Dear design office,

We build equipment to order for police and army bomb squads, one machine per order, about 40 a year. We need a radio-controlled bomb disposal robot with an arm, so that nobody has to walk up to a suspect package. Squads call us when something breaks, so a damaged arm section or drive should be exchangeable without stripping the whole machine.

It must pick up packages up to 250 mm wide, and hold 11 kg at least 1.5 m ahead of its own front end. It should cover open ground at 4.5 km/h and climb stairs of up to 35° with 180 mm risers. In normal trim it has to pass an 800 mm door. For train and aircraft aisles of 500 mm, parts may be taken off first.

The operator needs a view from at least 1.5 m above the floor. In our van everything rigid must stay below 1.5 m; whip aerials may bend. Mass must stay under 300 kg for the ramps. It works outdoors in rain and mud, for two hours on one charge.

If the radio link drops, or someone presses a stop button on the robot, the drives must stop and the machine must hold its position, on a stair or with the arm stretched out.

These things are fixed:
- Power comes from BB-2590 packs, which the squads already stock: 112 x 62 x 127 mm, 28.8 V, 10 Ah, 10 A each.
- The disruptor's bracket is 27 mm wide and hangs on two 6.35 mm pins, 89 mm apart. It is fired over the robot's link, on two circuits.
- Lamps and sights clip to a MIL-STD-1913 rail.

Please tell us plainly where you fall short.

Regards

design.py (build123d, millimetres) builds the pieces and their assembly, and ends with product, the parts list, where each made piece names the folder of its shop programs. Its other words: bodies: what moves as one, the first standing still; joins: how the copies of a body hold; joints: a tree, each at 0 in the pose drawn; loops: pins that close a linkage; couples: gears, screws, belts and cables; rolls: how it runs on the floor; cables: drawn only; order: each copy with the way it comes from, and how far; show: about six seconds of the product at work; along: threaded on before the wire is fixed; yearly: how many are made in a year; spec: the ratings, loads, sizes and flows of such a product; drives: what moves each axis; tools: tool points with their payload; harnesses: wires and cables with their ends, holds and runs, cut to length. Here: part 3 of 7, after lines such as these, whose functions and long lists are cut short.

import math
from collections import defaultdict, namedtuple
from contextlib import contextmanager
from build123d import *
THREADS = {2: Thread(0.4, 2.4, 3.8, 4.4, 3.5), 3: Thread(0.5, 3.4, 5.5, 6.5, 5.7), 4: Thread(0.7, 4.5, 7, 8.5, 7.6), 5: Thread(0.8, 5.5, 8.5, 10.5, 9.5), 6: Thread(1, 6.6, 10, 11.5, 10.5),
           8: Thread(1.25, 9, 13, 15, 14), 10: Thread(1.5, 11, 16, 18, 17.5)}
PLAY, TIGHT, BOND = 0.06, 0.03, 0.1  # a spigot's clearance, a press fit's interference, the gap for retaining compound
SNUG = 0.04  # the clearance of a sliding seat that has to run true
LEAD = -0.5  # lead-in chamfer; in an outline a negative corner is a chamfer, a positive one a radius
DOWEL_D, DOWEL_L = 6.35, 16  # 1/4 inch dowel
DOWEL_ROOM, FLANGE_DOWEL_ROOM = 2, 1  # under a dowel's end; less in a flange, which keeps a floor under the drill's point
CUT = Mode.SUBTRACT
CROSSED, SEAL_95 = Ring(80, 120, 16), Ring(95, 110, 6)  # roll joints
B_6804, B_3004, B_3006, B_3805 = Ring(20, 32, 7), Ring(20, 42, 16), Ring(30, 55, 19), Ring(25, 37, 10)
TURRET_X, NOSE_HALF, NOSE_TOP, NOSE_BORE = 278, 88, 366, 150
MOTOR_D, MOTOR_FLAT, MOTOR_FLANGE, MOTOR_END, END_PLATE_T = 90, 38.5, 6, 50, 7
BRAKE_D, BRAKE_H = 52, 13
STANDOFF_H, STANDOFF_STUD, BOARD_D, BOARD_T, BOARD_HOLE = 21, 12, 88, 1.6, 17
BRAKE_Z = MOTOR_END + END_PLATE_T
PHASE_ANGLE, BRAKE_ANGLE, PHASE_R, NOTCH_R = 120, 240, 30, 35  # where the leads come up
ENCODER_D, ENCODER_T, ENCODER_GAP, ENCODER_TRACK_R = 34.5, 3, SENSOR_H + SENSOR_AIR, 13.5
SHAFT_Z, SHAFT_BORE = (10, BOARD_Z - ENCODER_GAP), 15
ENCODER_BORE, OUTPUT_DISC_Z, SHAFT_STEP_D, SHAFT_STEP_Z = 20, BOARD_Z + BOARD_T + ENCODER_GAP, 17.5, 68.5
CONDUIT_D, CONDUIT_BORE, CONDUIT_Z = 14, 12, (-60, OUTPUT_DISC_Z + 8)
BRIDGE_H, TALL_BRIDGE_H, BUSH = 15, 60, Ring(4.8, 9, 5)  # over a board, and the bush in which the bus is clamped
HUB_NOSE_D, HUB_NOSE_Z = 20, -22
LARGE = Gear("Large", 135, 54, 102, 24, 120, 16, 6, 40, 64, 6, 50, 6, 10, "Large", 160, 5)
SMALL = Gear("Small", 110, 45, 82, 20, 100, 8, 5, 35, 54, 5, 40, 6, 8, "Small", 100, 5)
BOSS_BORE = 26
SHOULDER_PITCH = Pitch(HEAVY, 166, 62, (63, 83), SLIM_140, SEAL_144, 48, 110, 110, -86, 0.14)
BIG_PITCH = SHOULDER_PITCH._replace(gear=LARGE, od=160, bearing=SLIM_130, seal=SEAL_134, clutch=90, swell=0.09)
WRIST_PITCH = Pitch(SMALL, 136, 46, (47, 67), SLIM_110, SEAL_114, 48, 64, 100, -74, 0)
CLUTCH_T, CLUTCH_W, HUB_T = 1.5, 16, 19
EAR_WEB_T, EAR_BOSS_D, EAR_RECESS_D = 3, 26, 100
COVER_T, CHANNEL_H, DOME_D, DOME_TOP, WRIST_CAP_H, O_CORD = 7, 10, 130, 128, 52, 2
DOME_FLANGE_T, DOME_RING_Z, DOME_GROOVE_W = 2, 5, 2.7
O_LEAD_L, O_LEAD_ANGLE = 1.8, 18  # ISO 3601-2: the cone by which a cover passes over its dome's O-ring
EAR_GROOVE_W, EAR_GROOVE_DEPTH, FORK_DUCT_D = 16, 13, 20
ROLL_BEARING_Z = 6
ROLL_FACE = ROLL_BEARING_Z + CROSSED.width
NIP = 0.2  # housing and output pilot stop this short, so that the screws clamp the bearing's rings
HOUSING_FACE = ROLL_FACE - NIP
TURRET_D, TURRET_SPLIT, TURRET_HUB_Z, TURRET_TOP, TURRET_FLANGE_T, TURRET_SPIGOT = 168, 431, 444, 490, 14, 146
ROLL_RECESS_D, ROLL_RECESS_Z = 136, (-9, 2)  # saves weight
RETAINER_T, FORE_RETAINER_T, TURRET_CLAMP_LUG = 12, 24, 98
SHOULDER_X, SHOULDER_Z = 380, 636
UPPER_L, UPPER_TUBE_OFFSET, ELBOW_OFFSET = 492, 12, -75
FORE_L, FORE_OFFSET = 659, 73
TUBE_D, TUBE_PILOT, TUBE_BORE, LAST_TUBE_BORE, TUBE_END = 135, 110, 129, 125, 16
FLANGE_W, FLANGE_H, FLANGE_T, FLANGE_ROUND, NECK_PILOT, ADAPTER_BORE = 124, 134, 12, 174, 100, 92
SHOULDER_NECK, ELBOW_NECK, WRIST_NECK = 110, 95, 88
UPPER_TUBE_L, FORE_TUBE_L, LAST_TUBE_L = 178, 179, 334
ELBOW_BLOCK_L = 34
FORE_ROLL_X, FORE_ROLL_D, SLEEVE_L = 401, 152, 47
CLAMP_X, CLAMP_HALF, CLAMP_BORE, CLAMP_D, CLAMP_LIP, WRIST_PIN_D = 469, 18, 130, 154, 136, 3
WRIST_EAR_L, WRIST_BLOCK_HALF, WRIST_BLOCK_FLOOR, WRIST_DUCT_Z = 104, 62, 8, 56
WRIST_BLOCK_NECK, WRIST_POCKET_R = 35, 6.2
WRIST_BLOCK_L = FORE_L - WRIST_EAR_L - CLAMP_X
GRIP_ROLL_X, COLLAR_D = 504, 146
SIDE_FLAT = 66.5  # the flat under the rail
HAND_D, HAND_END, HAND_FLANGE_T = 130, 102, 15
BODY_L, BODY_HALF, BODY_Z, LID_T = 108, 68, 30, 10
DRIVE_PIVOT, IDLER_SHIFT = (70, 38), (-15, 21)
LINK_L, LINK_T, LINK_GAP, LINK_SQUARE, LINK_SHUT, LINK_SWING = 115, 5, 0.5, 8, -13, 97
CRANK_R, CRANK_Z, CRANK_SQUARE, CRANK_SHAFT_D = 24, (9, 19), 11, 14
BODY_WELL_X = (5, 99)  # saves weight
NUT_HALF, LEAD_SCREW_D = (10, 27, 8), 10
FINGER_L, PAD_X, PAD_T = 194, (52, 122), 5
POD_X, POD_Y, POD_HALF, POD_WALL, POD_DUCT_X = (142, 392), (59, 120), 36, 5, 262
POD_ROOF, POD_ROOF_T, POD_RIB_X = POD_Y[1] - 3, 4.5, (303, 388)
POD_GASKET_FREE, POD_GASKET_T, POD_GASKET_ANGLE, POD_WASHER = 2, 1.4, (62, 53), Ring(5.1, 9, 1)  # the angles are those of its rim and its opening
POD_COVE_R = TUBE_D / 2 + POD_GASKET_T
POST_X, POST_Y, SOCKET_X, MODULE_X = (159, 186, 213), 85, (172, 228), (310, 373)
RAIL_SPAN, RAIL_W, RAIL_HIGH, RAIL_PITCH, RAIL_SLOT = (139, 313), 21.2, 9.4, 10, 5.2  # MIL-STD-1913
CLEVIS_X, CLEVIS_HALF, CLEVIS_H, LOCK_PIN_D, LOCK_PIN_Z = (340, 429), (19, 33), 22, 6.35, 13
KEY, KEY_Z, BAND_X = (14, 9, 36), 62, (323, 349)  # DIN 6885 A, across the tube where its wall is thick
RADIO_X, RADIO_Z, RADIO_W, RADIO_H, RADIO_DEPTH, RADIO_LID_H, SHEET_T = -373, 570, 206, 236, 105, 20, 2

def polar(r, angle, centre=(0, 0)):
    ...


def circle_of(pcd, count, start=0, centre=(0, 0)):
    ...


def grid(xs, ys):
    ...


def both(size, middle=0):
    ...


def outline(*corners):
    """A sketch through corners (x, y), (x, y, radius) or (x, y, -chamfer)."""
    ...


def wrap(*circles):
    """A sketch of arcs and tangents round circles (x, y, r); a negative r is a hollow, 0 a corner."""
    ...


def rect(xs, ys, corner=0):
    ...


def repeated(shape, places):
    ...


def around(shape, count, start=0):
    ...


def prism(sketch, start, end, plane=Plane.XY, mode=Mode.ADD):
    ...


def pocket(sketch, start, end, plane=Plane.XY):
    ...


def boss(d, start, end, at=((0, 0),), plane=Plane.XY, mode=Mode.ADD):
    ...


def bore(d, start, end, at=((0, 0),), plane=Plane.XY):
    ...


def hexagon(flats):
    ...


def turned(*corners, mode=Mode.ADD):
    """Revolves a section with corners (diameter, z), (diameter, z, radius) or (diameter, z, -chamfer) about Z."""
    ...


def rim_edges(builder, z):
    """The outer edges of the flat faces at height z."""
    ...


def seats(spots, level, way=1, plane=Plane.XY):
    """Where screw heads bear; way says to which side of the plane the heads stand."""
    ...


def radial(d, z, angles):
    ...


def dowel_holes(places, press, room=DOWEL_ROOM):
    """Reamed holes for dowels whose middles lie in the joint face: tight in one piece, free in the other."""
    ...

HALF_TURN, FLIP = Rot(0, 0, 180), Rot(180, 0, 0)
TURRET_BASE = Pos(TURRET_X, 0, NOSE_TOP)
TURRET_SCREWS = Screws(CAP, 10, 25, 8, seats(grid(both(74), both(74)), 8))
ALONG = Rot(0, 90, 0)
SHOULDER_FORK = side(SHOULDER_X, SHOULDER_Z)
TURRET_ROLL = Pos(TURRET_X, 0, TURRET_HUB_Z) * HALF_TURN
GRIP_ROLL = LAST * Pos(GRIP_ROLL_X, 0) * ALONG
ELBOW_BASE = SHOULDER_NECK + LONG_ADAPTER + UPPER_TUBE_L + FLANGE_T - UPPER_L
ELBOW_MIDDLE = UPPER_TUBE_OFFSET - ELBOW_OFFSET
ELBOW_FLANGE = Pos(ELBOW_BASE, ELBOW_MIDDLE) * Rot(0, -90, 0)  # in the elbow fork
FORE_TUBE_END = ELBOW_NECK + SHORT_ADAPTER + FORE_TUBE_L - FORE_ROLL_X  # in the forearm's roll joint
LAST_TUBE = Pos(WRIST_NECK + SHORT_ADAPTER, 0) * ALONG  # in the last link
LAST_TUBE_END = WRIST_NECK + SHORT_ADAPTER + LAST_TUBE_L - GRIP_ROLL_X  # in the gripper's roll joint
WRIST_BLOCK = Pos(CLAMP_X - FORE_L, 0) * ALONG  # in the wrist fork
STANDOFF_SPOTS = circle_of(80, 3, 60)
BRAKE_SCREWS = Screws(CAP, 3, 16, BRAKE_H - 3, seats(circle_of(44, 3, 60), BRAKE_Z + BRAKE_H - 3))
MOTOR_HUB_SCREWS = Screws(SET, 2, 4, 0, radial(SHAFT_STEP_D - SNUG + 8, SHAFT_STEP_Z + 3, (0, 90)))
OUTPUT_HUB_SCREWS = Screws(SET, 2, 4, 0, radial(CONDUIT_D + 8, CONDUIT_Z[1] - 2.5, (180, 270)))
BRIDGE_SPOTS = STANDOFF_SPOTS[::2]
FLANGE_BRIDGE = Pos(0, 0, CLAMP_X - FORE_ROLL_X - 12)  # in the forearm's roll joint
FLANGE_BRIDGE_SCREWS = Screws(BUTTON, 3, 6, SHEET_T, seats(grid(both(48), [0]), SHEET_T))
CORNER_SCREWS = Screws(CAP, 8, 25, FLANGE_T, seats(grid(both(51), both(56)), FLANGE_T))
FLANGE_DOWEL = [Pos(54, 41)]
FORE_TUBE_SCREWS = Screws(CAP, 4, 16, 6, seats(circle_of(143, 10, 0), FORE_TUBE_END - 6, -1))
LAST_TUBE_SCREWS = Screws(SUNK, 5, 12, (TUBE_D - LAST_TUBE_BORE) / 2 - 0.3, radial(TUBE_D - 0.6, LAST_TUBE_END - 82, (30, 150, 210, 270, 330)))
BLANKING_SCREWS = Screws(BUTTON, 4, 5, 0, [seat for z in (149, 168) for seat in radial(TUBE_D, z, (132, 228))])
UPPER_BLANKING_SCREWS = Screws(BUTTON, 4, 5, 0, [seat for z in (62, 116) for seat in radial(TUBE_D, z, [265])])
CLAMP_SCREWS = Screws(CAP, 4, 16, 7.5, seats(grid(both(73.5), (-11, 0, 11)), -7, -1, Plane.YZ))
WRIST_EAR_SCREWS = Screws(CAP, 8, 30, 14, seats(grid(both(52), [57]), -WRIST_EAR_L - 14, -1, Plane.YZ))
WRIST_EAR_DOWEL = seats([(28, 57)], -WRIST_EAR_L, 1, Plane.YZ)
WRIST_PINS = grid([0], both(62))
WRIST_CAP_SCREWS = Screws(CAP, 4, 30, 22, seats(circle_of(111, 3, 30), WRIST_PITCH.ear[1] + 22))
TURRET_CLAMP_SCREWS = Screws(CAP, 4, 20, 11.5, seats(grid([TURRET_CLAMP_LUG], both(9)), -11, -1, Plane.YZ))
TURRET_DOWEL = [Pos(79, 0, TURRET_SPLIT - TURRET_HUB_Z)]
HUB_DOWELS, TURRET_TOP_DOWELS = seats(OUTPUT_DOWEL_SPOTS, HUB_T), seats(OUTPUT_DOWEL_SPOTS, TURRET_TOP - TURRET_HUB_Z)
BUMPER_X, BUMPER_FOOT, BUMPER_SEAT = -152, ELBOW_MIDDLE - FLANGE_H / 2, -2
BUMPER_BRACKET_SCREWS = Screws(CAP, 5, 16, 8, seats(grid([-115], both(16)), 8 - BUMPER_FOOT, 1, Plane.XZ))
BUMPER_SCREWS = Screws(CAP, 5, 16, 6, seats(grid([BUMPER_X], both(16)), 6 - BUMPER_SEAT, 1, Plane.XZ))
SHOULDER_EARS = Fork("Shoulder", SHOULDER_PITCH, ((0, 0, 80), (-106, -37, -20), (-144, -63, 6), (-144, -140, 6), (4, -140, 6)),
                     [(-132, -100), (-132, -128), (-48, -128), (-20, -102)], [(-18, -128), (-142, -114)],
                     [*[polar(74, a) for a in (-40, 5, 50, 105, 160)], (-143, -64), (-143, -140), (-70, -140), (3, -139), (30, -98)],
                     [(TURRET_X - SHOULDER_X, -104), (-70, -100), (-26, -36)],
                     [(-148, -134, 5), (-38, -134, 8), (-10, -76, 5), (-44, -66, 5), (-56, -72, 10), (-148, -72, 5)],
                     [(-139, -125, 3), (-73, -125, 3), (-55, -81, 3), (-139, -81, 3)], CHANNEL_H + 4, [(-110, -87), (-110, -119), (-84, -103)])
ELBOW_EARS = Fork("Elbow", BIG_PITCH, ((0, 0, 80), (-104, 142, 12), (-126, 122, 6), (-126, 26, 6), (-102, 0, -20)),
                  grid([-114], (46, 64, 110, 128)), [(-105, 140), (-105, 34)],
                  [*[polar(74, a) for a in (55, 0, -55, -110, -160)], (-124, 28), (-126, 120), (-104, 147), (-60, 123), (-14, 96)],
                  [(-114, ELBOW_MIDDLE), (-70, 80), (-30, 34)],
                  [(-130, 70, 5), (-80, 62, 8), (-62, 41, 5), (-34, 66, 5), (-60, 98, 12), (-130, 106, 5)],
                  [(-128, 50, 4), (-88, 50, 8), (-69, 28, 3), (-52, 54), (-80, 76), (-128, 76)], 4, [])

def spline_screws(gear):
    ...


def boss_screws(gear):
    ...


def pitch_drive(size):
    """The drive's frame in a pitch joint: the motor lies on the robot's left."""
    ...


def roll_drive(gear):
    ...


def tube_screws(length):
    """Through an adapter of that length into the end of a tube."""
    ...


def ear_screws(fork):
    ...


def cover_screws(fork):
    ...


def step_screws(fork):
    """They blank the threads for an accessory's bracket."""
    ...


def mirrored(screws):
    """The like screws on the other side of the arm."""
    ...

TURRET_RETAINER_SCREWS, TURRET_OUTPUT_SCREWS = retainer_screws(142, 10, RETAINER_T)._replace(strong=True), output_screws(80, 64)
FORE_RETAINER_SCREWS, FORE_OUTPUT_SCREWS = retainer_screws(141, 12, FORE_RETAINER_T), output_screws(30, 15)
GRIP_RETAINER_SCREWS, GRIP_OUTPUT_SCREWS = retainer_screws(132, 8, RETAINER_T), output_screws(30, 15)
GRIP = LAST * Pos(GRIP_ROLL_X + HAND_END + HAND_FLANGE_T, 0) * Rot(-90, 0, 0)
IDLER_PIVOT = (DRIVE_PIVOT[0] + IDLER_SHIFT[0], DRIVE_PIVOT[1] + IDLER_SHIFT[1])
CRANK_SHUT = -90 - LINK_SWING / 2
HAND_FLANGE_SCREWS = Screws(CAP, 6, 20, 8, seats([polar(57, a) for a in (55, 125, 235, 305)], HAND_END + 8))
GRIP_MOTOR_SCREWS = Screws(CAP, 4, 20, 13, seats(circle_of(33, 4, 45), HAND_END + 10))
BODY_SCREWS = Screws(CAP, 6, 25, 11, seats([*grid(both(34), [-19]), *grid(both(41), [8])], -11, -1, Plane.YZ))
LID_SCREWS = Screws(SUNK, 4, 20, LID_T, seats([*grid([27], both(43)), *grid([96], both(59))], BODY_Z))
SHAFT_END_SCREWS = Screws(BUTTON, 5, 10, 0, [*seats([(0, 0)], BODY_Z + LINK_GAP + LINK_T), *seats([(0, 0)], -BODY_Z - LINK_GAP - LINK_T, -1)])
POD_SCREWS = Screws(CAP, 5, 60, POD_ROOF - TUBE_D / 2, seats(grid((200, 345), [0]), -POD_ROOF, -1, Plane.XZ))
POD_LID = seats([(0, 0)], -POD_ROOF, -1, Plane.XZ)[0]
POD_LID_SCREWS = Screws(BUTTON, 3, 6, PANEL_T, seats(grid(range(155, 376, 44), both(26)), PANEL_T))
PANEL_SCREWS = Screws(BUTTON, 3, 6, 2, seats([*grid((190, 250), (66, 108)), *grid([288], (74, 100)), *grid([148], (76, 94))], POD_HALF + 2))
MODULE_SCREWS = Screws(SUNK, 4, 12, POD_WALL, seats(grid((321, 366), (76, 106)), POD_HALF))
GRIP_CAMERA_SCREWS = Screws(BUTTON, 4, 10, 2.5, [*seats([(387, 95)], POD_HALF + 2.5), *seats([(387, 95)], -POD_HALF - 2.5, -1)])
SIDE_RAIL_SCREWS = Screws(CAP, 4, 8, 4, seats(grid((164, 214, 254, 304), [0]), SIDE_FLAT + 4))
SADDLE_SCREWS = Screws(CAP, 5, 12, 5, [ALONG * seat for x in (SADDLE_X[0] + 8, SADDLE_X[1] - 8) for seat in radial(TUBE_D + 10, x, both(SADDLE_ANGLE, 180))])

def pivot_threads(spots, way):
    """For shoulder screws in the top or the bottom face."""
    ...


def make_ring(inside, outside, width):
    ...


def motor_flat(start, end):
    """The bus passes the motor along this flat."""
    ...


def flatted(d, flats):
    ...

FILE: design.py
def make_flexspline(gear):
    foot = -gear.length
    with BuildPart() as cup:
        turned((BOSS_BORE, foot), (gear.boss, foot), (gear.boss, foot + 1), (gear.cup, foot + 1, 2), (gear.cup, -2), (gear.cup - 2, -2), (gear.cup - 2, foot + 2, 1),
               (gear.boss, foot + 2), (gear.boss, foot + gear.boss_t), (BOSS_BORE, foot + gear.boss_t))
        boss_screws(gear).clear()
    return cup.part


def make_circular_spline(gear):
    with BuildPart() as ring:
        turned((gear.cup + 0.2, -gear.spline_t), (gear.od - 0.02, -gear.spline_t, LEAD), (gear.od - 0.02, 0), (gear.cup + 0.2, 0))
        spline_screws(gear).clear()
    return ring.part


def make_brake_body():
    with BuildPart() as brake:
        turned((26, BRAKE_Z), (BRAKE_D, BRAKE_Z), (BRAKE_D, BRAKE_Z + BRAKE_H), (26, BRAKE_Z + BRAKE_H), (26, BRAKE_Z + 4.1), (38, BRAKE_Z + 4.1), (38, BRAKE_Z + 1.9), (26, BRAKE_Z + 1.9))
        BRAKE_SCREWS.clear(3)
    return brake.part


def make_brake_disc():
    with BuildPart() as disc:
        boss(25, BRAKE_Z + 1, BRAKE_Z + 11)
        boss(37, BRAKE_Z + 2, BRAKE_Z + 4)
        pocket(flatted(B_6804.bore + PLAY, 18 + PLAY), BRAKE_Z, BRAKE_Z + BRAKE_H)
    return disc.part


def make_motor_encoder_hub():
    """Its disc is bonded to it on the bench. It stands on the shaft's shoulder, which sets the air gap, and comes off when two set screws are eased."""
    seat, top = SHAFT_Z[1] - ENCODER_T, SHAFT_Z[1]
    with BuildPart() as hub:
        turned((SHAFT_STEP_D, SHAFT_STEP_Z), (25, SHAFT_STEP_Z, LEAD), (25, seat), (ENCODER_BORE - SNUG, seat), (ENCODER_BORE - SNUG, top), (SHAFT_STEP_D, top))
        MOTOR_HUB_SCREWS.tap(5)
    return hub.part


def make_output_encoder_hub():
    """Its disc is bonded to it on the bench. It caps the conduit, whose end sets the air gap, and comes off when two set screws are eased."""
    seat, end = OUTPUT_DISC_Z + ENCODER_T, CONDUIT_Z[1]
    with BuildPart() as hub:
        turned((CONDUIT_D + SNUG, OUTPUT_DISC_Z, LEAD), (ENCODER_BORE - SNUG, OUTPUT_DISC_Z), (ENCODER_BORE - SNUG, seat), (CONDUIT_D + 8, seat), (CONDUIT_D + 8, end + 2, LEAD),
               (CONDUIT_BORE, end + 2, LEAD), (CONDUIT_BORE, end), (CONDUIT_D + SNUG, end))
        OUTPUT_HUB_SCREWS.tap(5)
    return hub.part


def make_bus_bridge():
    """Holds the bus on the joint's axis, so that its twist ends here and not in a plug."""
    with BuildPart() as bridge:
        for spot in BRIDGE_SPOTS:
            prism(wrap((0, 0, 6), (*spot, 4.5)), 0, SHEET_T)
        boss(BUSH.od + 8, 0, SHEET_T)
        bore(BUSH.od, 0, SHEET_T)
        bore(THREADS[3].clear, 0, SHEET_T, BRIDGE_SPOTS)
    return bridge.part


def make_flange_bridge():
    """The like hold on the turning side of the forearm's roll joint."""
    with BuildPart() as bridge:
        prism(rect(both(53), both(8), 6), 0, SHEET_T)
        bore(BUSH.od, 0, SHEET_T)
        FLANGE_BRIDGE_SCREWS.clear()
    return bridge.part


def make_strain_relief():
    low, high = both(BUSH.width / 2, SHEET_T / 2)
    with BuildPart() as bush:
        turned((BUSH.bore, low, LEAD), (BUSH.od - 0.4, low), (BUSH.od + 0.8, 0), (BUSH.od, 0), (BUSH.od, SHEET_T), (BUSH.od + 3, SHEET_T), (BUSH.od + 3, high), (BUSH.bore, high, -1))
    return bush.part


def make_standoff(stud, height=STANDOFF_H):
    with BuildPart() as standoff:
        prism(hexagon(5.5), 0, height)
        boss(3, -stud, 0)
        bore(3, height - STANDOFF_STUD, height)
    return standoff.part


def make_joint_board():
    with BuildPart() as board:
        boss(BOARD_D, 0, BOARD_T)
        motor_flat(0, BOARD_T)
        bore(BOARD_HOLE, 0, BOARD_T)
        bore(3.2, 0, BOARD_T, STANDOFF_SPOTS)
        pocket(repeated(rect((NOTCH_R, BOARD_D), both(4), 2), [Rot(0, 0, PHASE_ANGLE), Rot(0, 0, BRAKE_ANGLE)]), 0, BOARD_T)
    return board.part


def output_hub(gear, inside, *rim):
    """The flexspline is screwed to it, and its long nose holds the conduit in line. rim: corners (diameter, depth below the boss); inside: those of the bore, from the back."""
    face = -gear.length
    turned((inside[-1][0], HUB_NOSE_Z, LEAD), (HUB_NOSE_D, HUB_NOSE_Z, LEAD), (HUB_NOSE_D, face + 4), (BOSS_BORE - PLAY, face + 4, LEAD), (BOSS_BORE - PLAY, face),
           *[(d, face - depth, *edge) for d, depth, *edge in rim], *inside)
    boss_screws(gear).tap(HUB_T)


def make_pitch_hub(size):
    d = size.clutch - 2 * CLUTCH_T
    with BuildPart() as hub:
        output_hub(size.gear, [(CONDUIT_D + 0.1, -size.gear.length - HUB_T, LEAD)], (size.clutch - 0.4, 0), (size.clutch - 0.4, HUB_T - CLUTCH_W), (d, HUB_T - CLUTCH_W), (d, HUB_T, LEAD))
    return hub.part


def make_clutch_ring(size):
    return make_ring(size.clutch - 2 * CLUTCH_T - 0.08, size.clutch + 0.08, CLUTCH_W)


def make_roll_hub(gear):
    here = roll_drive(gear).inverse()
    inside = [(CONDUIT_BORE + 0.5, -gear.length - HUB_T, -2), (CONDUIT_BORE + 0.5, CONDUIT_Z[0]), (CONDUIT_D + SNUG, CONDUIT_Z[0])]
    with BuildPart() as hub:
        output_hub(gear, inside, (90, 0, LEAD), (90, ROLL_BEARING_Z), (CROSSED.journal, ROLL_BEARING_Z), (CROSSED.journal, HUB_T, LEAD))
        FORE_OUTPUT_SCREWS.moved(here).tap(HUB_T)
        dowel_holes([here * place for place in HUB_DOWELS], press=True)
    return hub.part


def make_conduit(foot):
    """Keeps the wires off the motor shaft, and brings the output's angle to the encoder on the board."""
    return make_ring(CONDUIT_BORE, CONDUIT_D, CONDUIT_Z[1] - foot)


def make_slip_ring_plate():
    with BuildPart() as plate:
        prism(wrap(*[circle for spot, hollow in zip(STANDOFF_SPOTS, circle_of(72, 3, 120)) for circle in ((*spot, 4.5), (*hollow, -18))]), 0, 2)
        bore(22.2, 0, 2)
        bore(THREADS[3].clear, 0, 2, STANDOFF_SPOTS)
    return plate.part


def make_slip_ring_case():
    with BuildPart() as case:
        turned((12.2, -10), (22, -10), (22, 0), (34, 0), (34, 2), (22, 2), (22, 16), (0, 16), (0, 0), (12.2, 0))
    return case.part


# ---------------------------------------------------------------- Pitch joints

def drum_inside(size):
    """A bearing and a seal at each end; between them the rib that the circular spline is screwed to."""
    gear, seat = size.gear, size.half - size.bearing.width - size.seal.width
    back = size.boss_at - gear.length
    rib = back + gear.spline_t, min(back + gear.spline_t + 14, seat - 1)
    free = size.bearing.od - 6
    way_in = [(free, back - MOTOR_FLANGE), (free, -seat), (size.bearing.seat, -seat)] if gear.od < free else [(size.bearing.seat, back - MOTOR_FLANGE)]
    turned((0, size.half), (size.bearing.seat + 2, size.half), (size.bearing.seat, size.half - 1), (size.bearing.seat, seat), (free, seat), (free, rib[1]), (gear.cup + 5, rib[1]),
           (gear.cup + 5, rib[0]), (gear.od, rib[0]), (gear.od, back - MOTOR_FLANGE), *way_in,
           (size.bearing.seat, 1 - size.half), (size.bearing.seat + 2, -size.half), (0, -size.half), mode=CUT)
    spline_screws(gear).moved(pitch_drive(size)).tap(rib[1] - rib[0])

def drum_neck(neck, offset, depth, duct, duct_end, through=0):
    """The face that an adapter is screwed to, and the duct (y, z, diameter) by which the bus leaves the drum."""
    face = Pos(neck, offset) * ALONG
    bore(NECK_PILOT, neck - depth, neck, [(offset, 0)], Plane.YZ)
    bore(duct[2], duct_end, neck, [duct[:2]], Plane.YZ)
    CORNER_SCREWS.moved(face).tap(through)
    dowel_holes([face * place for place in FLANGE_DOWEL], press=True, room=FLANGE_DOWEL_ROOM if through else DOWEL_ROOM)


def make_shoulder_drum():
    size, (low, high) = SHOULDER_PITCH, both(FLANGE_H / 2, UPPER_TUBE_OFFSET)
    with BuildPart() as drum:
        prism(wrap((0, 0, size.od / 2), (72, low - 20, -20), (SHOULDER_NECK, low, 0), (SHOULDER_NECK, high, 0)), *both(size.half))
        chamfer(rim_edges(drum, size.half) + rim_edges(drum, -size.half), 1)
        drum_inside(size)
        drum_neck(SHOULDER_NECK, UPPER_TUBE_OFFSET, 26, (0, -30, 28), 62)
    return drum.part


def make_shoulder_spacer():
    """The circular spline passes the left bearing's seat, so this stands on the motor's flange as that bearing's shoulder. The bus leaves by its notch."""
    size = SHOULDER_PITCH
    start, end = size.bearing.width + size.seal.width - size.half, size.boss_at - size.gear.length - MOTOR_FLANGE
    with BuildPart() as spacer:
        turned((size.bearing.od - 6, start), (size.bearing.seat - BOND, start, LEAD), (size.bearing.seat - BOND, end, -1), (size.bearing.od - 6, end))
        pocket(rect((60, size.od), both(17)), start + 6, end)
    return spacer.part


def make_elbow_drum():
    low, high = both(FLANGE_H / 2, FORE_OFFSET)
    with BuildPart() as drum:
        prism(wrap((0, 0, BIG_PITCH.od / 2), (92, low - 11, -11), (ELBOW_NECK, low, 0), (ELBOW_NECK, high, 0), (76, high - 8, 8), (-2, 111, -30)), *both(BIG_PITCH.half))
        chamfer(rim_edges(drum, BIG_PITCH.half) + rim_edges(drum, -BIG_PITCH.half), 1)
        for way in both(1):
            pocket(outline((26, 83, 5), (60, 66, 40), (80, 38, 4.5), (80, 136, 5)), way * (BIG_PITCH.half - 4), way * BIG_PITCH.half)
        drum_inside(BIG_PITCH)
        drum_neck(ELBOW_NECK, FORE_OFFSET, 22, (48, -24, 25), 26)
    return drum.part


def make_wrist_drum():
    root = WRIST_NECK - FLANGE_T
    with BuildPart() as drum:
        prism(wrap((0, 0, WRIST_PITCH.od / 2), (root - 14, -FLANGE_H / 2, -14), (root, -FLANGE_H / 2 - 1, 0), (root + 1, 0, 0), (root, FLANGE_H / 2 + 1, 0), (root - 14, FLANGE_H / 2, -14)),
              *both(WRIST_PITCH.half))
        prism(rect(both(FLANGE_H / 2 + 1), both(FLANGE_W / 2), -5), root, WRIST_NECK, Plane.YZ)
        for way in both(1):
            pocket(rect((root + 2, WRIST_NECK - 3), both(44), 3.2), way * (FLANGE_W / 2 - 2.5), way * FLANGE_W / 2)
        drum_inside(WRIST_PITCH)
        drum_neck(WRIST_NECK, 0, 5, (0, -18, 28), 54, FLANGE_T)
        bore(82, 67, WRIST_NECK, plane=Plane.YZ)  # saves weight
    return drum.part


def ear_trunnion(size, driven):
    """Carries the bearing, which slides on and is bonded, and the seal's lip. The driven ear holds the clutch, which swells its journal to size; the motor passes through the other."""
    seal = size.half - size.seal.width
    end, journal = seal - size.bearing.width, size.bearing.bore - SNUG - (size.swell if driven else 0)
    turned((0, end), (journal, end, -1 if driven and size is not WRIST_PITCH else LEAD), (journal, seal), (size.seal.bore, seal, LEAD), (size.seal.bore, size.ear[0]), (0, size.ear[0]))
    if driven:
        clutch_seat(size, end)
    else:
        bore(size.idler_bore, end, size.ear[1])


def clutch_seat(size, end):
    """The hub is pressed in up to a web. The conduit stands on a shoulder in the web's boss, beyond the clutch, so the output encoder reads true after a slip."""
    mouth, web, foot = size.boss_at + 2, size.boss_at + HUB_T, size.boss_at - size.gear.length - size.conduit
    if web < size.ear[1]:
        bore(EAR_RECESS_D, web + EAR_WEB_T, size.ear[1])
    else:
        boss(size.clutch + 8, web, web + EAR_WEB_T)
        bore(size.gear.cup + 6, end, mouth)
    boss(EAR_BOSS_D, web, foot + 3)
    turned((0, mouth), (size.clutch + 2, mouth), (size.clutch, mouth + 1), (size.clutch, web), (CONDUIT_D + SNUG, web), (CONDUIT_D + SNUG, foot), (CONDUIT_BORE + 0.5, foot),
           (CONDUIT_BORE + 0.5, foot + 2), (CONDUIT_BORE + 2.5, foot + 3), (0, foot + 3), mode=CUT)


def wire_way(spots, width):
    with BuildSketch() as sketch:
        for a, b in zip(spots, spots[1:]):
            add(wrap((*a, width / 2), (*b, width / 2)))
    return sketch.sketch


def make_ear(fork, right):
    inner, outer = BIG_PITCH.ear
    with BuildPart() as ear:
        prism(wrap(*fork.shape), inner, outer)
        ear_trunnion(fork.size, right)
        if right:
            pocket(wire_way(fork.wire_way, EAR_GROOVE_W), outer - EAR_GROOVE_DEPTH, outer)
            bore(FORK_DUCT_D, inner, outer, fork.wire_way[:1])
        ear_screws(fork).clear(10)
        cover_screws(fork).tap()
        dowel_holes(seats(fork.dowels, inner), press=False)
        if not right:
            mirror(about=Plane.XY, mode=Mode.REPLACE)
    return ear.part


def make_cover(fork, right):
    """Holds the domed cap down, and roofs the wires on their way from the axis to the link."""
    foot = BIG_PITCH.ear[1]
    top, mouth, flare = foot + COVER_T, foot + DOME_FLANGE_T, 2 * O_LEAD_L * math.tan(math.radians(O_LEAD_ANGLE))
    with BuildPart() as cover:
        prism(wrap(*fork.shape), foot, top)
        chamfer(rim_edges(cover, top), 2)
        prism(outline(*fork.channel), top, top + CHANNEL_H)
        chamfer(rim_edges(cover, top + CHANNEL_H), 4)
        prism(outline(*fork.step), top, top + fork.step_h)
        if fork.step_screws:
            chamfer(rim_edges(cover, top + fork.step_h), 2)
            step_screws(fork).tap()
        pocket(wire_way(fork.wire_way[:2], FORK_DUCT_D), foot, top + CHANNEL_H - 4)
        bore(DOME_D, foot, top)
        bore(DOME_D + 7, foot, mouth)
        turned((0, mouth), (DOME_D + flare, mouth), (DOME_D, mouth + O_LEAD_L), (0, mouth + O_LEAD_L), mode=CUT)
        cover_screws(fork).clear()
        if not right:
            mirror(about=Plane.XY, mode=Mode.REPLACE)
    return cover.part


def make_dome():
    d, top, (low, high) = DOME_D - 0.2, DOME_TOP - BIG_PITCH.ear[1], both(DOME_GROOVE_W / 2, DOME_RING_Z)
    with BuildPart() as dome:
        turned((112, 0), (DOME_D + 6, 0), (DOME_D + 6, DOME_FLANGE_T), (d, DOME_FLANGE_T), (d, low), (DOME_D - 3.2, low), (DOME_D - 3.2, high), (d, high), (d, 19, 3), (118, 21),
               (118, top, 17), (0, top), (0, top - 3), (112, top - 3, 14))
    return dome.part


def make_wrist_ear(right):
    inner, outer = WRIST_PITCH.ear
    half = WRIST_BLOCK_HALF
    with BuildPart() as ear:
        prism(wrap((0, 0, 66), (-49, 73, -20), (-74, half - 10, 10), (-WRIST_EAR_L, half, 0), (-WRIST_EAR_L, -half, 0), (-74, 10 - half, 10), (-49, -73, -20)), inner, outer)
        chamfer(rim_edges(ear, outer), 1)
        pocket(outline((-97, -48, 6), (-62, -48, 6), (-76, 0, 70), (-62, 48, 6), (-97, 48, 6)), outer - 3, outer)
        ear_trunnion(WRIST_PITCH, right)
        if right:
            bore(12.5, -WRIST_EAR_L, -52, [(0, WRIST_DUCT_Z)], Plane.YZ)
            pocket(wrap((-48, 0, 8), (-44.5, 0, 8)), inner + 5, outer)
            pocket(rect((-56, -46), both(8), 4.5), inner + 2.5, outer)
        turned((119, outer - 1.6), (124.6, outer - 1.6), (124.6, outer), (119, outer), mode=CUT)  # O-ring groove
        WRIST_EAR_SCREWS.tap()
        WRIST_CAP_SCREWS.tap()
        dowel_holes(WRIST_EAR_DOWEL, press=False)
        if not right:
            mirror(about=Plane.XY, mode=Mode.REPLACE)
    return ear.part


def make_wrist_cap():
    with BuildSketch() as slot:
        SlotArc(Edge.make_circle(48, start_angle=-38, end_angle=38), 20)
    with BuildPart() as cap:
        turned((100, 0), (129, 0), (129, 24), (120, 38), (84, WRIST_CAP_H), (0, WRIST_CAP_H), (0, WRIST_CAP_H - 3), (80, WRIST_CAP_H - 3), (100, 41))
        pocket(around(slot.sketch, 3, 90), 0, 28)  # saves weight
        WRIST_CAP_SCREWS.moved(Pos(0, 0, -WRIST_PITCH.ear[1])).clear(30)
    return cap.part


def fork_block_holes(fork):
    half = BIG_PITCH.ear[0]
    bore(FORK_DUCT_D, 0, half, fork.wire_way[:1])
    ear_screws(fork).tap()
    mirrored(ear_screws(fork)).tap()
    dowel_holes([*seats(fork.dowels, half), *seats(fork.dowels, -half)], press=True)


def make_shoulder_block():
    foot, axis = TURRET_TOP - SHOULDER_Z, TURRET_X - SHOULDER_X
    with BuildPart() as block:
        prism(outline((-150, foot), (7, foot), (33, foot + 60, 4), (-150, foot + 60, 4)), *both(BIG_PITCH.ear[0]))
        bore(36, -foot - 55, -foot, [(axis, 0)], Plane.XZ)
        fork_block_holes(SHOULDER_EARS)
        TURRET_OUTPUT_SCREWS.moved(SHOULDER_FORK.inverse() * TURRET_ROLL).clear(30)
        dowel_holes([SHOULDER_FORK.inverse() * TURRET_ROLL * place for place in TURRET_TOP_DOWELS], press=False)
    return block.part


def make_elbow_block():
    low, high = both(FLANGE_H / 2, ELBOW_MIDDLE)
    with BuildPart() as block:
        prism(rect((ELBOW_BASE, ELBOW_BASE + ELBOW_BLOCK_L), (low, high)), *both(BIG_PITCH.ear[0]))
        bore(NECK_PILOT, ELBOW_BASE, ELBOW_BASE + 4, [(ELBOW_MIDDLE, 0)], Plane.YZ)
        bore(72, ELBOW_BASE, ELBOW_BASE + ELBOW_BLOCK_L - 4, [(ELBOW_MIDDLE, 0)], Plane.YZ)
        fork_block_holes(ELBOW_EARS)
        CORNER_SCREWS.moved(ELBOW_FLANGE).tap()
        dowel_holes([ELBOW_FLANGE * place for place in FLANGE_DOWEL], press=True)
        BUMPER_BRACKET_SCREWS.tap()
    return block.part


def make_bumper_bracket():
    with BuildPart() as bracket:
        prism(outline((-104, BUMPER_FOOT), (-142, BUMPER_FOOT), (-146, BUMPER_FOOT - 3, 7), (BUMPER_X - 13, BUMPER_FOOT - 3), (BUMPER_X - 13, BUMPER_SEAT), (BUMPER_X + 14, BUMPER_SEAT),
                      (-128, BUMPER_FOOT - 8, 7), (-104, BUMPER_FOOT - 8)), -28, 28)
        BUMPER_BRACKET_SCREWS.clear()
        BUMPER_SCREWS.tap()
    return bracket.part


def make_bumper():
    with BuildPart() as bumper:
        prism(rect(both(12, BUMPER_X), both(28), 3), -BUMPER_SEAT, 14 - BUMPER_SEAT, Plane.XZ)
        BUMPER_SCREWS.clear(8)
        bore(5, -BUMPER_SEAT, 14 - BUMPER_SEAT, [(BUMPER_X, 0)], Plane.XZ)
    return bumper.part


# ---------------------------------------------------------------- Links

def square_flange():
    pocket(around(rect((FLANGE_W / 2, FLANGE_ROUND), both(FLANGE_ROUND)), 2), 0, FLANGE_T)
    pocket(around(rect(both(FLANGE_ROUND), (FLANGE_H / 2, FLANGE_ROUND)), 2), 0, FLANGE_T)
    CORNER_SCREWS.clear()
    bore(DOWEL_D + 0.05, 0, FLANGE_T, [(place.position.X, place.position.Y) for place in FLANGE_DOWEL])


def make_adapter(length):
    """From a drum's square neck to a round tube; the tube's screws lie in scallops of its cone."""
    with BuildPart() as adapter:
        turned((ADAPTER_BORE, -3, LEAD), (NECK_PILOT - PLAY, -3, LEAD), (NECK_PILOT - PLAY, 0), (FLANGE_ROUND, 0), (FLANGE_ROUND, FLANGE_T), (108, FLANGE_T, 1), (108, length - 26),
               (TUBE_D, length - 4), (TUBE_D, length), (TUBE_PILOT - PLAY, length), (TUBE_PILOT - PLAY, length + 4, LEAD), (102, length + 4), (102, 9), (ADAPTER_BORE, 4))
        square_flange()
        for seat in radial(TUBE_D, length - 2, range(0, 360, 30)):
            bore(2.2, -2, 1, plane=Plane(seat))
        tube_screws(length).clear(length - 6)
    return adapter.part


def make_elbow_flange():
    with BuildPart() as flange:
        prism(rect(both(TUBE_D / 2 + 1), both(FLANGE_H / 2), -8), 0, FLANGE_T)
        turned((0, -3), (NECK_PILOT - PLAY, -3, LEAD), (NECK_PILOT - PLAY, 0), (TUBE_PILOT - PLAY, FLANGE_T), (TUBE_PILOT - PLAY, FLANGE_T + 4, LEAD), (0, FLANGE_T + 4))
        bore(ADAPTER_BORE, -3, FLANGE_T + 4)
        CORNER_SCREWS.clear()
        bore(DOWEL_D + 0.05, 0, FLANGE_T, [(place.position.X, place.position.Y) for place in FLANGE_DOWEL])
        tube_screws(FLANGE_T).clear(6)
    return flange.part


def tube_start(inside=TUBE_BORE):
    """Corners of a tube's end, which is thick enough for the screws in its face."""
    return (inside, TUBE_END + 12), (TUBE_PILOT, TUBE_END), (TUBE_PILOT, 0, LEAD), (TUBE_D, 0, LEAD)


def make_upper_tube():
    with BuildPart() as tube:
        turned(*tube_start(), *[(d, UPPER_TUBE_L - z, *edge) for d, z, *edge in reversed(tube_start())])
        tube_screws(0).tap()
        tube_screws(0).moved(Pos(0, 0, UPPER_TUBE_L) * FLIP).tap()
        UPPER_BLANKING_SCREWS.tap(6)
    return tube.part


def make_forearm_tube():
    end = FORE_TUBE_L
    with BuildPart() as tube:
        turned(*tube_start(), (TUBE_D, end - 6), (FORE_ROLL_D, end - 6, LEAD), (FORE_ROLL_D, end), (132 - PLAY, end), (132 - PLAY, end + 3, LEAD), (TUBE_BORE, end + 3))
        tube_screws(0).tap()
        FORE_TUBE_SCREWS.moved(Pos(0, 0, end - FORE_TUBE_END)).clear()
    return tube.part


def key_outline(play=0):
    return wrap(*[(CLEVIS_X[0], y, (KEY[0] + play) / 2) for y in both((KEY[2] - KEY[0]) / 2)])


def make_last_tube():
    here, start = LAST_TUBE.inverse(), LAST_TUBE.position.X
    near, far = (x - start for x in BAND_X)
    with BuildPart() as tube:
        turned(*tube_start(LAST_TUBE_BORE), (TUBE_D, LAST_TUBE_L, LEAD), (LAST_TUBE_BORE, LAST_TUBE_L, LEAD), (LAST_TUBE_BORE, far + 5), (TUBE_PILOT, far), (TUBE_PILOT, near), (LAST_TUBE_BORE, near - 5))
        pocket(rect((-TUBE_D, -SIDE_FLAT), both(20)), 0, RAIL_SPAN[1] + 3 - start)
        pocket(key_outline(), KEY_Z, TUBE_D, Plane(here))
        bore(25, -TUBE_D / 2, -55, [(0, POD_DUCT_X - start)], Plane.XZ)
        tube_screws(0).tap()
        LAST_TUBE_SCREWS.moved(Pos(0, 0, LAST_TUBE_L - LAST_TUBE_END)).clear(0.5)
        for screws in (BLANKING_SCREWS, SIDE_RAIL_SCREWS.moved(here), POD_SCREWS.moved(here), SADDLE_SCREWS.moved(here)):
            screws.tap(14)
    return tube.part


# ---------------------------------------------------------------- Roll joints

def roll_inside(gear):
    """Corners of a roll housing's bore, from the bearing's seat back to the circular spline's."""
    rib = gear.spline_t - gear.length
    return ((CROSSED.seat, HOUSING_FACE, LEAD), (CROSSED.seat, ROLL_BEARING_Z), (112, ROLL_BEARING_Z), (112, rib + 16), (gear.cup + 5, rib + 16), (gear.cup + 5, rib), (gear.od, rib))


def make_turret_base():
    top = TURRET_SPLIT - NOSE_TOP
    with BuildPart() as base:
        turned((140, -4), (NOSE_BORE - 0.2, -4, LEAD), (NOSE_BORE - 0.2, 0), (238, 0), (238, TURRET_FLANGE_T), (TURRET_D, TURRET_FLANGE_T, 4), (TURRET_D, top - 7), (TURRET_D + 6, top - 6.5),
               (TURRET_D + 6, top), (TURRET_SPIGOT, top, LEAD), (TURRET_SPIGOT, 14), (140, 14))
        pocket(around(rect((NOSE_HALF, 130), both(130)), 4), 0, TURRET_FLANGE_T)
        TURRET_SCREWS.clear(TURRET_FLANGE_T)
        dowel_holes([TURRET_BASE.inverse() * TURRET_ROLL * place for place in TURRET_DOWEL], press=True)
    return base.part


def make_turret_housing():
    split, end = TURRET_SPLIT - TURRET_HUB_Z, -LARGE.length - MOTOR_FLANGE
    with BuildPart() as housing:
        turned(*roll_inside(LARGE), (LARGE.od, end, LEAD), (TURRET_SPIGOT - PLAY, end, LEAD), (TURRET_SPIGOT - PLAY, split), (TURRET_D + 6, split), (TURRET_D + 6, split + 6.5),
               (TURRET_D, split + 7), (TURRET_D, HOUSING_FACE, LEAD))
        spline_screws(LARGE).moved(roll_drive(LARGE)).tap()
        TURRET_RETAINER_SCREWS.tap()
        dowel_holes(TURRET_DOWEL, press=False)
    return housing.part


def make_turret_clamp():
    """Two like halves bear only on their 10 degree flanks, and wedge the lips of turret base and housing together: the arm comes off in one piece."""
    d, lug = TURRET_D, TURRET_CLAMP_LUG
    half = [(0, 18), (d + 0.6, 18), (d + 0.6, 6.95), (d + 6.6, 6.45)]
    with BuildPart() as clamp:
        prism(wrap((-0.5, lug + 5, 0), (-11, lug + 5, 0), (-15, 94, -4), (0, 0, d / 2 + 6.5), (-15, -94, -4), (-11, -lug - 5, 0), (-0.5, -lug - 5, 0)), -18, 18)
        turned(*half, *[(across, -z) for across, z in reversed(half)], mode=CUT)
        TURRET_CLAMP_SCREWS.clear()
        TURRET_CLAMP_SCREWS.moved(HALF_TURN).tap(10.5)
    return clamp.part


def make_retainer(d, thickness, screws):
    top = ROLL_FACE + thickness
    with BuildPart() as retainer:
        turned((SEAL_95.od, ROLL_FACE, LEAD), (d, ROLL_FACE, LEAD), (d, top, LEAD if thickness < 20 else -5), (SEAL_95.bore + 3, top), (SEAL_95.bore + 3, ROLL_FACE + 8), (SEAL_95.od, ROLL_FACE + 8))
        screws.clear(6)
    return retainer.part


def roll_neck(thickness):
    """Corners of a roll output, from its pilot in the bearing, past the seal, to 1 above a retainer of that thickness."""
    return ((20, HUB_T + NIP, -2), (CROSSED.bore - PLAY, HUB_T + NIP, LEAD), (CROSSED.bore - PLAY, ROLL_FACE), (SEAL_95.bore, ROLL_FACE, -1), (SEAL_95.bore, ROLL_FACE + thickness + 1))


def make_turret_top():
    top = TURRET_TOP - TURRET_HUB_Z
    with BuildPart() as plate:
        turned(*roll_neck(RETAINER_T), (TURRET_D + 2, ROLL_FACE + RETAINER_T + 1, LEAD), (TURRET_D + 2, top, -1), (36 - PLAY, top), (36 - PLAY, top + 4, LEAD), (20, top + 4, -2))
        TURRET_OUTPUT_SCREWS.clear()
        dowel_holes(HUB_DOWELS, press=False)
        dowel_holes(TURRET_TOP_DOWELS, press=True)
    return plate.part


def make_forearm_roll_housing():
    back = -SMALL.length - MOTOR_FLANGE
    with BuildPart() as housing:
        turned(*roll_inside(SMALL), (SMALL.od, back, LEAD), (132, back), (132, FORE_TUBE_END, LEAD), (FORE_ROLL_D, FORE_TUBE_END), (FORE_ROLL_D, HOUSING_FACE - SLEEVE_L),
               (FORE_ROLL_D - 2 - PLAY, HOUSING_FACE - SLEEVE_L), (FORE_ROLL_D - 2 - PLAY, HOUSING_FACE, LEAD))
        spline_screws(SMALL).moved(roll_drive(SMALL)).tap(16)
        bore(ROLL_RECESS_D, *ROLL_RECESS_Z)
        FORE_RETAINER_SCREWS.tap()
        FORE_TUBE_SCREWS.tap()
    return housing.part


def make_roll_sleeve():
    with BuildPart() as sleeve:
        turned((FORE_ROLL_D - 2, 0, LEAD), (FORE_ROLL_D + 3, 0, LEAD), (FORE_ROLL_D + 3, SLEEVE_L, LEAD), (FORE_ROLL_D - 2, SLEEVE_L))
    return sleeve.part


def make_roll_flange():
    end = CLAMP_X - FORE_ROLL_X
    with BuildPart() as flange:
        turned(*roll_neck(FORE_RETAINER_T), (CLAMP_BORE, ROLL_FACE + FORE_RETAINER_T + 1, LEAD), (CLAMP_BORE, end - 4.5), (CLAMP_LIP, end - 4), (CLAMP_LIP, end), (118 - PLAY, end),
               (118 - PLAY, end + 3, LEAD), (110, end + 3), (110, end - 12), (82, end - 12), (82, HUB_T + FORE_OUTPUT_SCREWS.grip), (20, HUB_T + FORE_OUTPUT_SCREWS.grip, -2))
        bore(WRIST_PIN_D - 0.02, end - DOWEL_L / 2 - 2, end, WRIST_PINS)
        FORE_OUTPUT_SCREWS.clear()
        FLANGE_BRIDGE_SCREWS.moved(FLANGE_BRIDGE).tap()
        dowel_holes(HUB_DOWELS, press=False)
    return flange.part


def make_clamp_half(right):
    """Two halves bear only on their 10 degree flanks, and wedge the lips of roll flange and wrist block together; two pins between these carry the torque."""
    flank = [(0, CLAMP_HALF), (CLAMP_BORE + 0.6, CLAMP_HALF), (CLAMP_BORE + 0.6, 4.45), (CLAMP_LIP + 0.6, 3.95)]
    with BuildPart() as half:
        prism(wrap((-0.5, 80, 0), (-14, 78, 2), (0, 0, CLAMP_D / 2), (-14, -78, 2), (-0.5, -80, 0)), *both(CLAMP_HALF))
        turned(*flank, *[(across, -z) for across, z in reversed(flank)], mode=CUT)
        CLAMP_SCREWS.clear(35) if right else CLAMP_SCREWS.moved(HALF_TURN).tap()
    return half.part


def make_wrist_block():
    """The pockets for the ears' screws run straight out of its square part, and end in the round neck."""
    end, half, wide, neck = WRIST_BLOCK_L, WRIST_BLOCK_HALF, WRIST_PITCH.ear[1], WRIST_BLOCK_NECK
    here = WRIST_BLOCK.inverse()
    with BuildPart() as block:
        turned((0, 0), (CLAMP_LIP, 0), (CLAMP_LIP, 4), (CLAMP_BORE, 4.5), (CLAMP_BORE, CLAMP_HALF + 1), (2 * wide, CLAMP_HALF + 1), (2 * wide, neck), (0, neck))
        prism(rect(both(wide), both(half), -3), neck, end)
        for way in both(1):
            pocket(repeated(rect(both(24), (neck - WRIST_POCKET_R, end - WRIST_EAR_SCREWS.grip), WRIST_POCKET_R), grid(both(half + 1), [0])), way * 48, way * wide, Plane.YZ)
            pocket(rect(both(37), (40, end - 8), 6), way * (wide - 2), way * wide, Plane.YZ)
        turned((0, 0), (119, 0), (118, 0.5), (118, end - WRIST_BLOCK_FLOOR), (0, end - WRIST_BLOCK_FLOOR), mode=CUT)
        bore(12.5, end - 26, end, [(-WRIST_DUCT_Z, 0)])
        bore(WRIST_PIN_D + 0.05, 0, DOWEL_L / 2 + 2, WRIST_PINS)
        WRIST_EAR_SCREWS.moved(here).clear()
        mirrored(WRIST_EAR_SCREWS).moved(here).clear()
        dowel_holes([here * shift * WRIST_EAR_DOWEL[0] for shift in (Pos(), Pos(0, 0, -114))], press=True)
    return block.part


def make_gripper_roll_housing():
    back, end, pilot, waist = -SMALL.length - MOTOR_FLANGE, LAST_TUBE_END - 92, LAST_TUBE_BORE - PLAY, SMALL.od + 7
    with BuildPart() as housing:
        turned(*roll_inside(SMALL), (SMALL.od, back), (SMALL.od + 2, back - 1), (SMALL.od + 2, end, LEAD), (pilot, end, -1), (pilot, end + 18, LEAD), (waist, end + 18),
               (waist, LAST_TUBE_END - 10), (pilot, LAST_TUBE_END - 10, -1), (pilot, LAST_TUBE_END), (COLLAR_D, LAST_TUBE_END, -1), (COLLAR_D, HOUSING_FACE, LEAD))
        spline_screws(SMALL).moved(roll_drive(SMALL)).tap(16)
        bore(ROLL_RECESS_D, *ROLL_RECESS_Z)
        GRIP_RETAINER_SCREWS.tap()
        LAST_TUBE_SCREWS.tap(9)
    return housing.part


# ---------------------------------------------------------------- Gripper

def make_hand_base():
    floor = HUB_T + GRIP_OUTPUT_SCREWS.grip
    with BuildPart() as base:
        turned(*roll_neck(RETAINER_T), (HAND_D, ROLL_FACE + RETAINER_T + 1, LEAD), (HAND_D, HAND_END, -1.5), (100, HAND_END, LEAD), (100, floor + 8), (82, floor + 8), (82, floor), (20, floor, -2))
        bore(HAND_D - 8, floor + 8, HAND_END - 20)  # saves weight
        GRIP_OUTPUT_SCREWS.clear()
        dowel_holes(HUB_DOWELS, press=False)
        HAND_FLANGE_SCREWS.tap()
    return base.part


def make_hand_flange():
    front = HAND_END + HAND_FLANGE_T
    with BuildPart() as flange:
        turned((20.05, HAND_END - 3, LEAD), (100 - PLAY, HAND_END - 3, LEAD), (100 - PLAY, HAND_END), (HAND_D + 1, HAND_END, -1.5), (HAND_D + 1, front, -1.5), (20.05, front))
        HAND_FLANGE_SCREWS.clear(7)
        GRIP_MOTOR_SCREWS.clear(5)
        BODY_SCREWS.moved(GRIP_ROLL.inverse() * GRIP).clear(7)
    return flange.part


def make_grip_motor():
    face = HAND_END - 3
    with BuildPart() as motor:
        turned((0, 54), (42, 54, -1), (42, face), (20, face), (20, face + 8), (LEAD_SCREW_D + 0.1, face + 8), (LEAD_SCREW_D + 0.1, face - 10), (0, face - 10))
        GRIP_MOTOR_SCREWS.tap()
    return motor.part


def body_outline():
    return outline((0, -50), (36, -BODY_HALF, 10), (BODY_L, -BODY_HALF, 10), (BODY_L, BODY_HALF, 10), (36, BODY_HALF, 10), (0, 50))


def make_gripper_body():
    top = BODY_Z - LID_T
    room = [(-1, -31), (42, -31, 4), (42, -52, 7), (101, -52, 7)]
    with BuildPart() as body:
        prism(body_outline(), -BODY_Z, top)
        pocket(outline(*room, *[(x, -y, *r) for x, y, *r in reversed(room)]), -NUT_HALF[2] - 0.05, top)
        pocket(rect(BODY_WELL_X, both(20), 7), 4 - BODY_Z, 0)
        bore(CRANK_SHAFT_D, -BODY_Z, 0, grid(DRIVE_PIVOT[:1], both(DRIVE_PIVOT[1])))
        pivot_threads(grid(IDLER_PIVOT[:1], both(IDLER_PIVOT[1])), -1).tap()
        BODY_SCREWS.tap()
        LID_SCREWS.tap()
    return body.part


def make_gripper_lid():
    with BuildPart() as lid:
        prism(body_outline(), BODY_Z - LID_T, BODY_Z)
        chamfer(rim_edges(lid, BODY_Z), 4)
        pocket(rect(BODY_WELL_X, both(26), 7), 0, BODY_Z - 3)
        bore(CRANK_SQUARE, 0, BODY_Z, grid(DRIVE_PIVOT[:1], both(DRIVE_PIVOT[1])))
        pivot_threads(grid(IDLER_PIVOT[:1], both(IDLER_PIVOT[1])), 1).tap(LID_T)
        LID_SCREWS.clear()
    return lid.part


def square(size):
    return rect(both(size / 2), both(size / 2))


def make_gripper_nut():
    x, y, z = NUT_HALF
    with BuildPart() as nut:
        prism(rect(both(x), both(y), 2), -z, z)
        pocket(around(wrap((0, 12.5, DOWEL_D / 2 + 0.05), (0, y + 5, DOWEL_D / 2 + 0.05)), 2), -z, z)
        bore(LEAD_SCREW_D, -x, x, plane=Plane.YZ)
    return nut.part

def make_crank_shaft():
    shoulder, journal = BODY_Z + LINK_GAP, CRANK_SQUARE - PLAY
    end = shoulder + LINK_T - 0.1
    with BuildPart() as shaft:
        turned((0, -end), (journal, -end, LEAD), (journal, -shoulder), (CRANK_SHAFT_D - PLAY, -shoulder, -0.3), (CRANK_SHAFT_D - PLAY, CRANK_Z[1]), (journal, CRANK_Z[1]), (journal, end, LEAD), (0, end))
        for flats, start, stop in ((LINK_SQUARE, -end, -shoulder), (CRANK_SQUARE, *CRANK_Z), (LINK_SQUARE, shoulder, end)):
            pocket(around(rect((flats / 2, 10), both(10)), 4), start, stop)
        SHAFT_END_SCREWS.tap()
    return shaft.part


def make_crank():
    with BuildPart() as crank:
        prism(wrap((0, 0, 13), (CRANK_R, 0, 8)), 0, CRANK_Z[1] - CRANK_Z[0])
        pocket(square(CRANK_SQUARE + 0.1), 0, CRANK_Z[1])
        bore(DOWEL_D - 0.02, 0, CRANK_Z[1], [(CRANK_R, 0)])
    return crank.part


def make_finger_link(driven):
    with BuildPart() as link:
        prism(wrap((0, 0, 9 if driven else 7), (LINK_L, 0, 7)), *both(LINK_T / 2))
        bore(8.05, *both(LINK_T / 2), [(LINK_L, 0)] if driven else [(0, 0), (LINK_L, 0)])
        if driven:
            pocket(Rot(0, 0, CRANK_SHUT - LINK_SHUT) * square(LINK_SQUARE + 0.1), *both(LINK_T / 2))
    return link.part


def make_shoulder_screw():
    shoulder = LINK_T + 2 * LINK_GAP
    with BuildPart() as screw:
        turned((0, -9.5), (6, -9.5, -0.6), (6, 0), (7.98, 0), (7.98, shoulder), (13, shoulder), (13, shoulder + 5.5, LEAD), (0, shoulder + 5.5))
        pocket(hexagon(4), shoulder + 2.5, shoulder + 5.5)
    return screw.part


def make_finger():
    """Its origin is the inner pivot; the jaw's face lies 12 inside it."""
    with BuildPart() as finger:
        prism(outline((-4, -9, 8), (16, -9, 6), (30, 2, 20), (PAD_X[0] - 4, PAD_T - 12), (PAD_X[1] + 2, PAD_T - 12, 6), (PAD_X[1] + 10, -12), (FINGER_L, -12), (FINGER_L, -3, 3), (172, 4),
                      (104, 4, 30), (26, 22, 8), (22, 31, 6), (-32, 31, 9)), *both(BODY_Z))
        for way in both(1):
            pocket(outline((24, way * BODY_Z), (24, way * 22, 6), (96, way * 19), (106, way * 15, 20), (168, way * 15), (172, way * 12, 6), (FINGER_L, way * 11, 5), (FINGER_L, 0),
                           (FINGER_L + 5, 0), (FINGER_L + 5, way * BODY_Z)), -40, 20, Plane.XZ)
        pocket(wrap((42, 0, 9), (90, 0, 4.5)), -40, 20, Plane.XZ)
        bore(4.5, -32, -21, [(8, 0)], Plane.XZ)
        pocket(repeated(rect(both(RAIL_SLOT / 2), (1, 6)), grid(range(116, 167, RAIL_PITCH), [0])), *both(BODY_Z))
        for way in both(1):
            pivot_threads([(0, 0), IDLER_SHIFT], way).tap()
    return finger.part


def make_finger_pad():
    with BuildPart() as pad:
        prism(rect(PAD_X, both(14), 3), 0, PAD_T)
    return pad.part


# ---------------------------------------------------------------- Accessories on the last link

def make_pod():
    """Its underside follows the tube, and bears on a gasket all round."""
    (back, front), low, top = POD_X, POD_Y[0], POD_ROOF
    with BuildPart() as pod:
        prism(rect(POD_X, (low, top)), *both(POD_HALF))
        prism(rect(POD_RIB_X, (low, low + 6)), *both(POD_HALF + 2))
        bore(2 * POD_COVE_R, back, front, plane=Plane.YZ)
        pocket(rect((back + 10, front - 10), both(POD_HALF - POD_WALL), 7), POD_ROOF_T - top, -low, Plane.XZ)
        pocket(rect((back + 11, 282), (72, 102), 10), POD_HALF - 13, POD_HALF)
        bore(32, -top, POD_ROOF_T - top, grid(SOCKET_X, [0]), Plane.XZ)  # room for the sockets' nuts
        bore(9, front - 11, front, [(95, 0)], Plane.YZ)
        POD_SCREWS.clear()
        POD_LID_SCREWS.moved(POD_LID).tap(POD_ROOF_T)
        MODULE_SCREWS.clear()
        PANEL_SCREWS.tap()
        GRIP_CAMERA_SCREWS.tap()
    return pod.part


def make_pod_gasket():
    """Closed-cell EPDM, squeezed by 30 percent when the housing's spacers meet the tube."""
    def sector(angle):
        return outline((0, 0), *[polar(TUBE_D, a) for a in both(angle / 2)])

    with BuildPart() as gasket:
        boss(2 * POD_COVE_R, *POD_X, plane=Plane.YZ)
        bore(2 * (POD_COVE_R - POD_GASKET_FREE), *POD_X, plane=Plane.YZ)
        prism(sector(POD_GASKET_ANGLE[0]), *POD_X, Plane.YZ, Mode.INTERSECT)
        pocket(sector(POD_GASKET_ANGLE[1]), POD_X[0] + 10, POD_X[1] - 10, Plane.YZ)
    return gasket.part
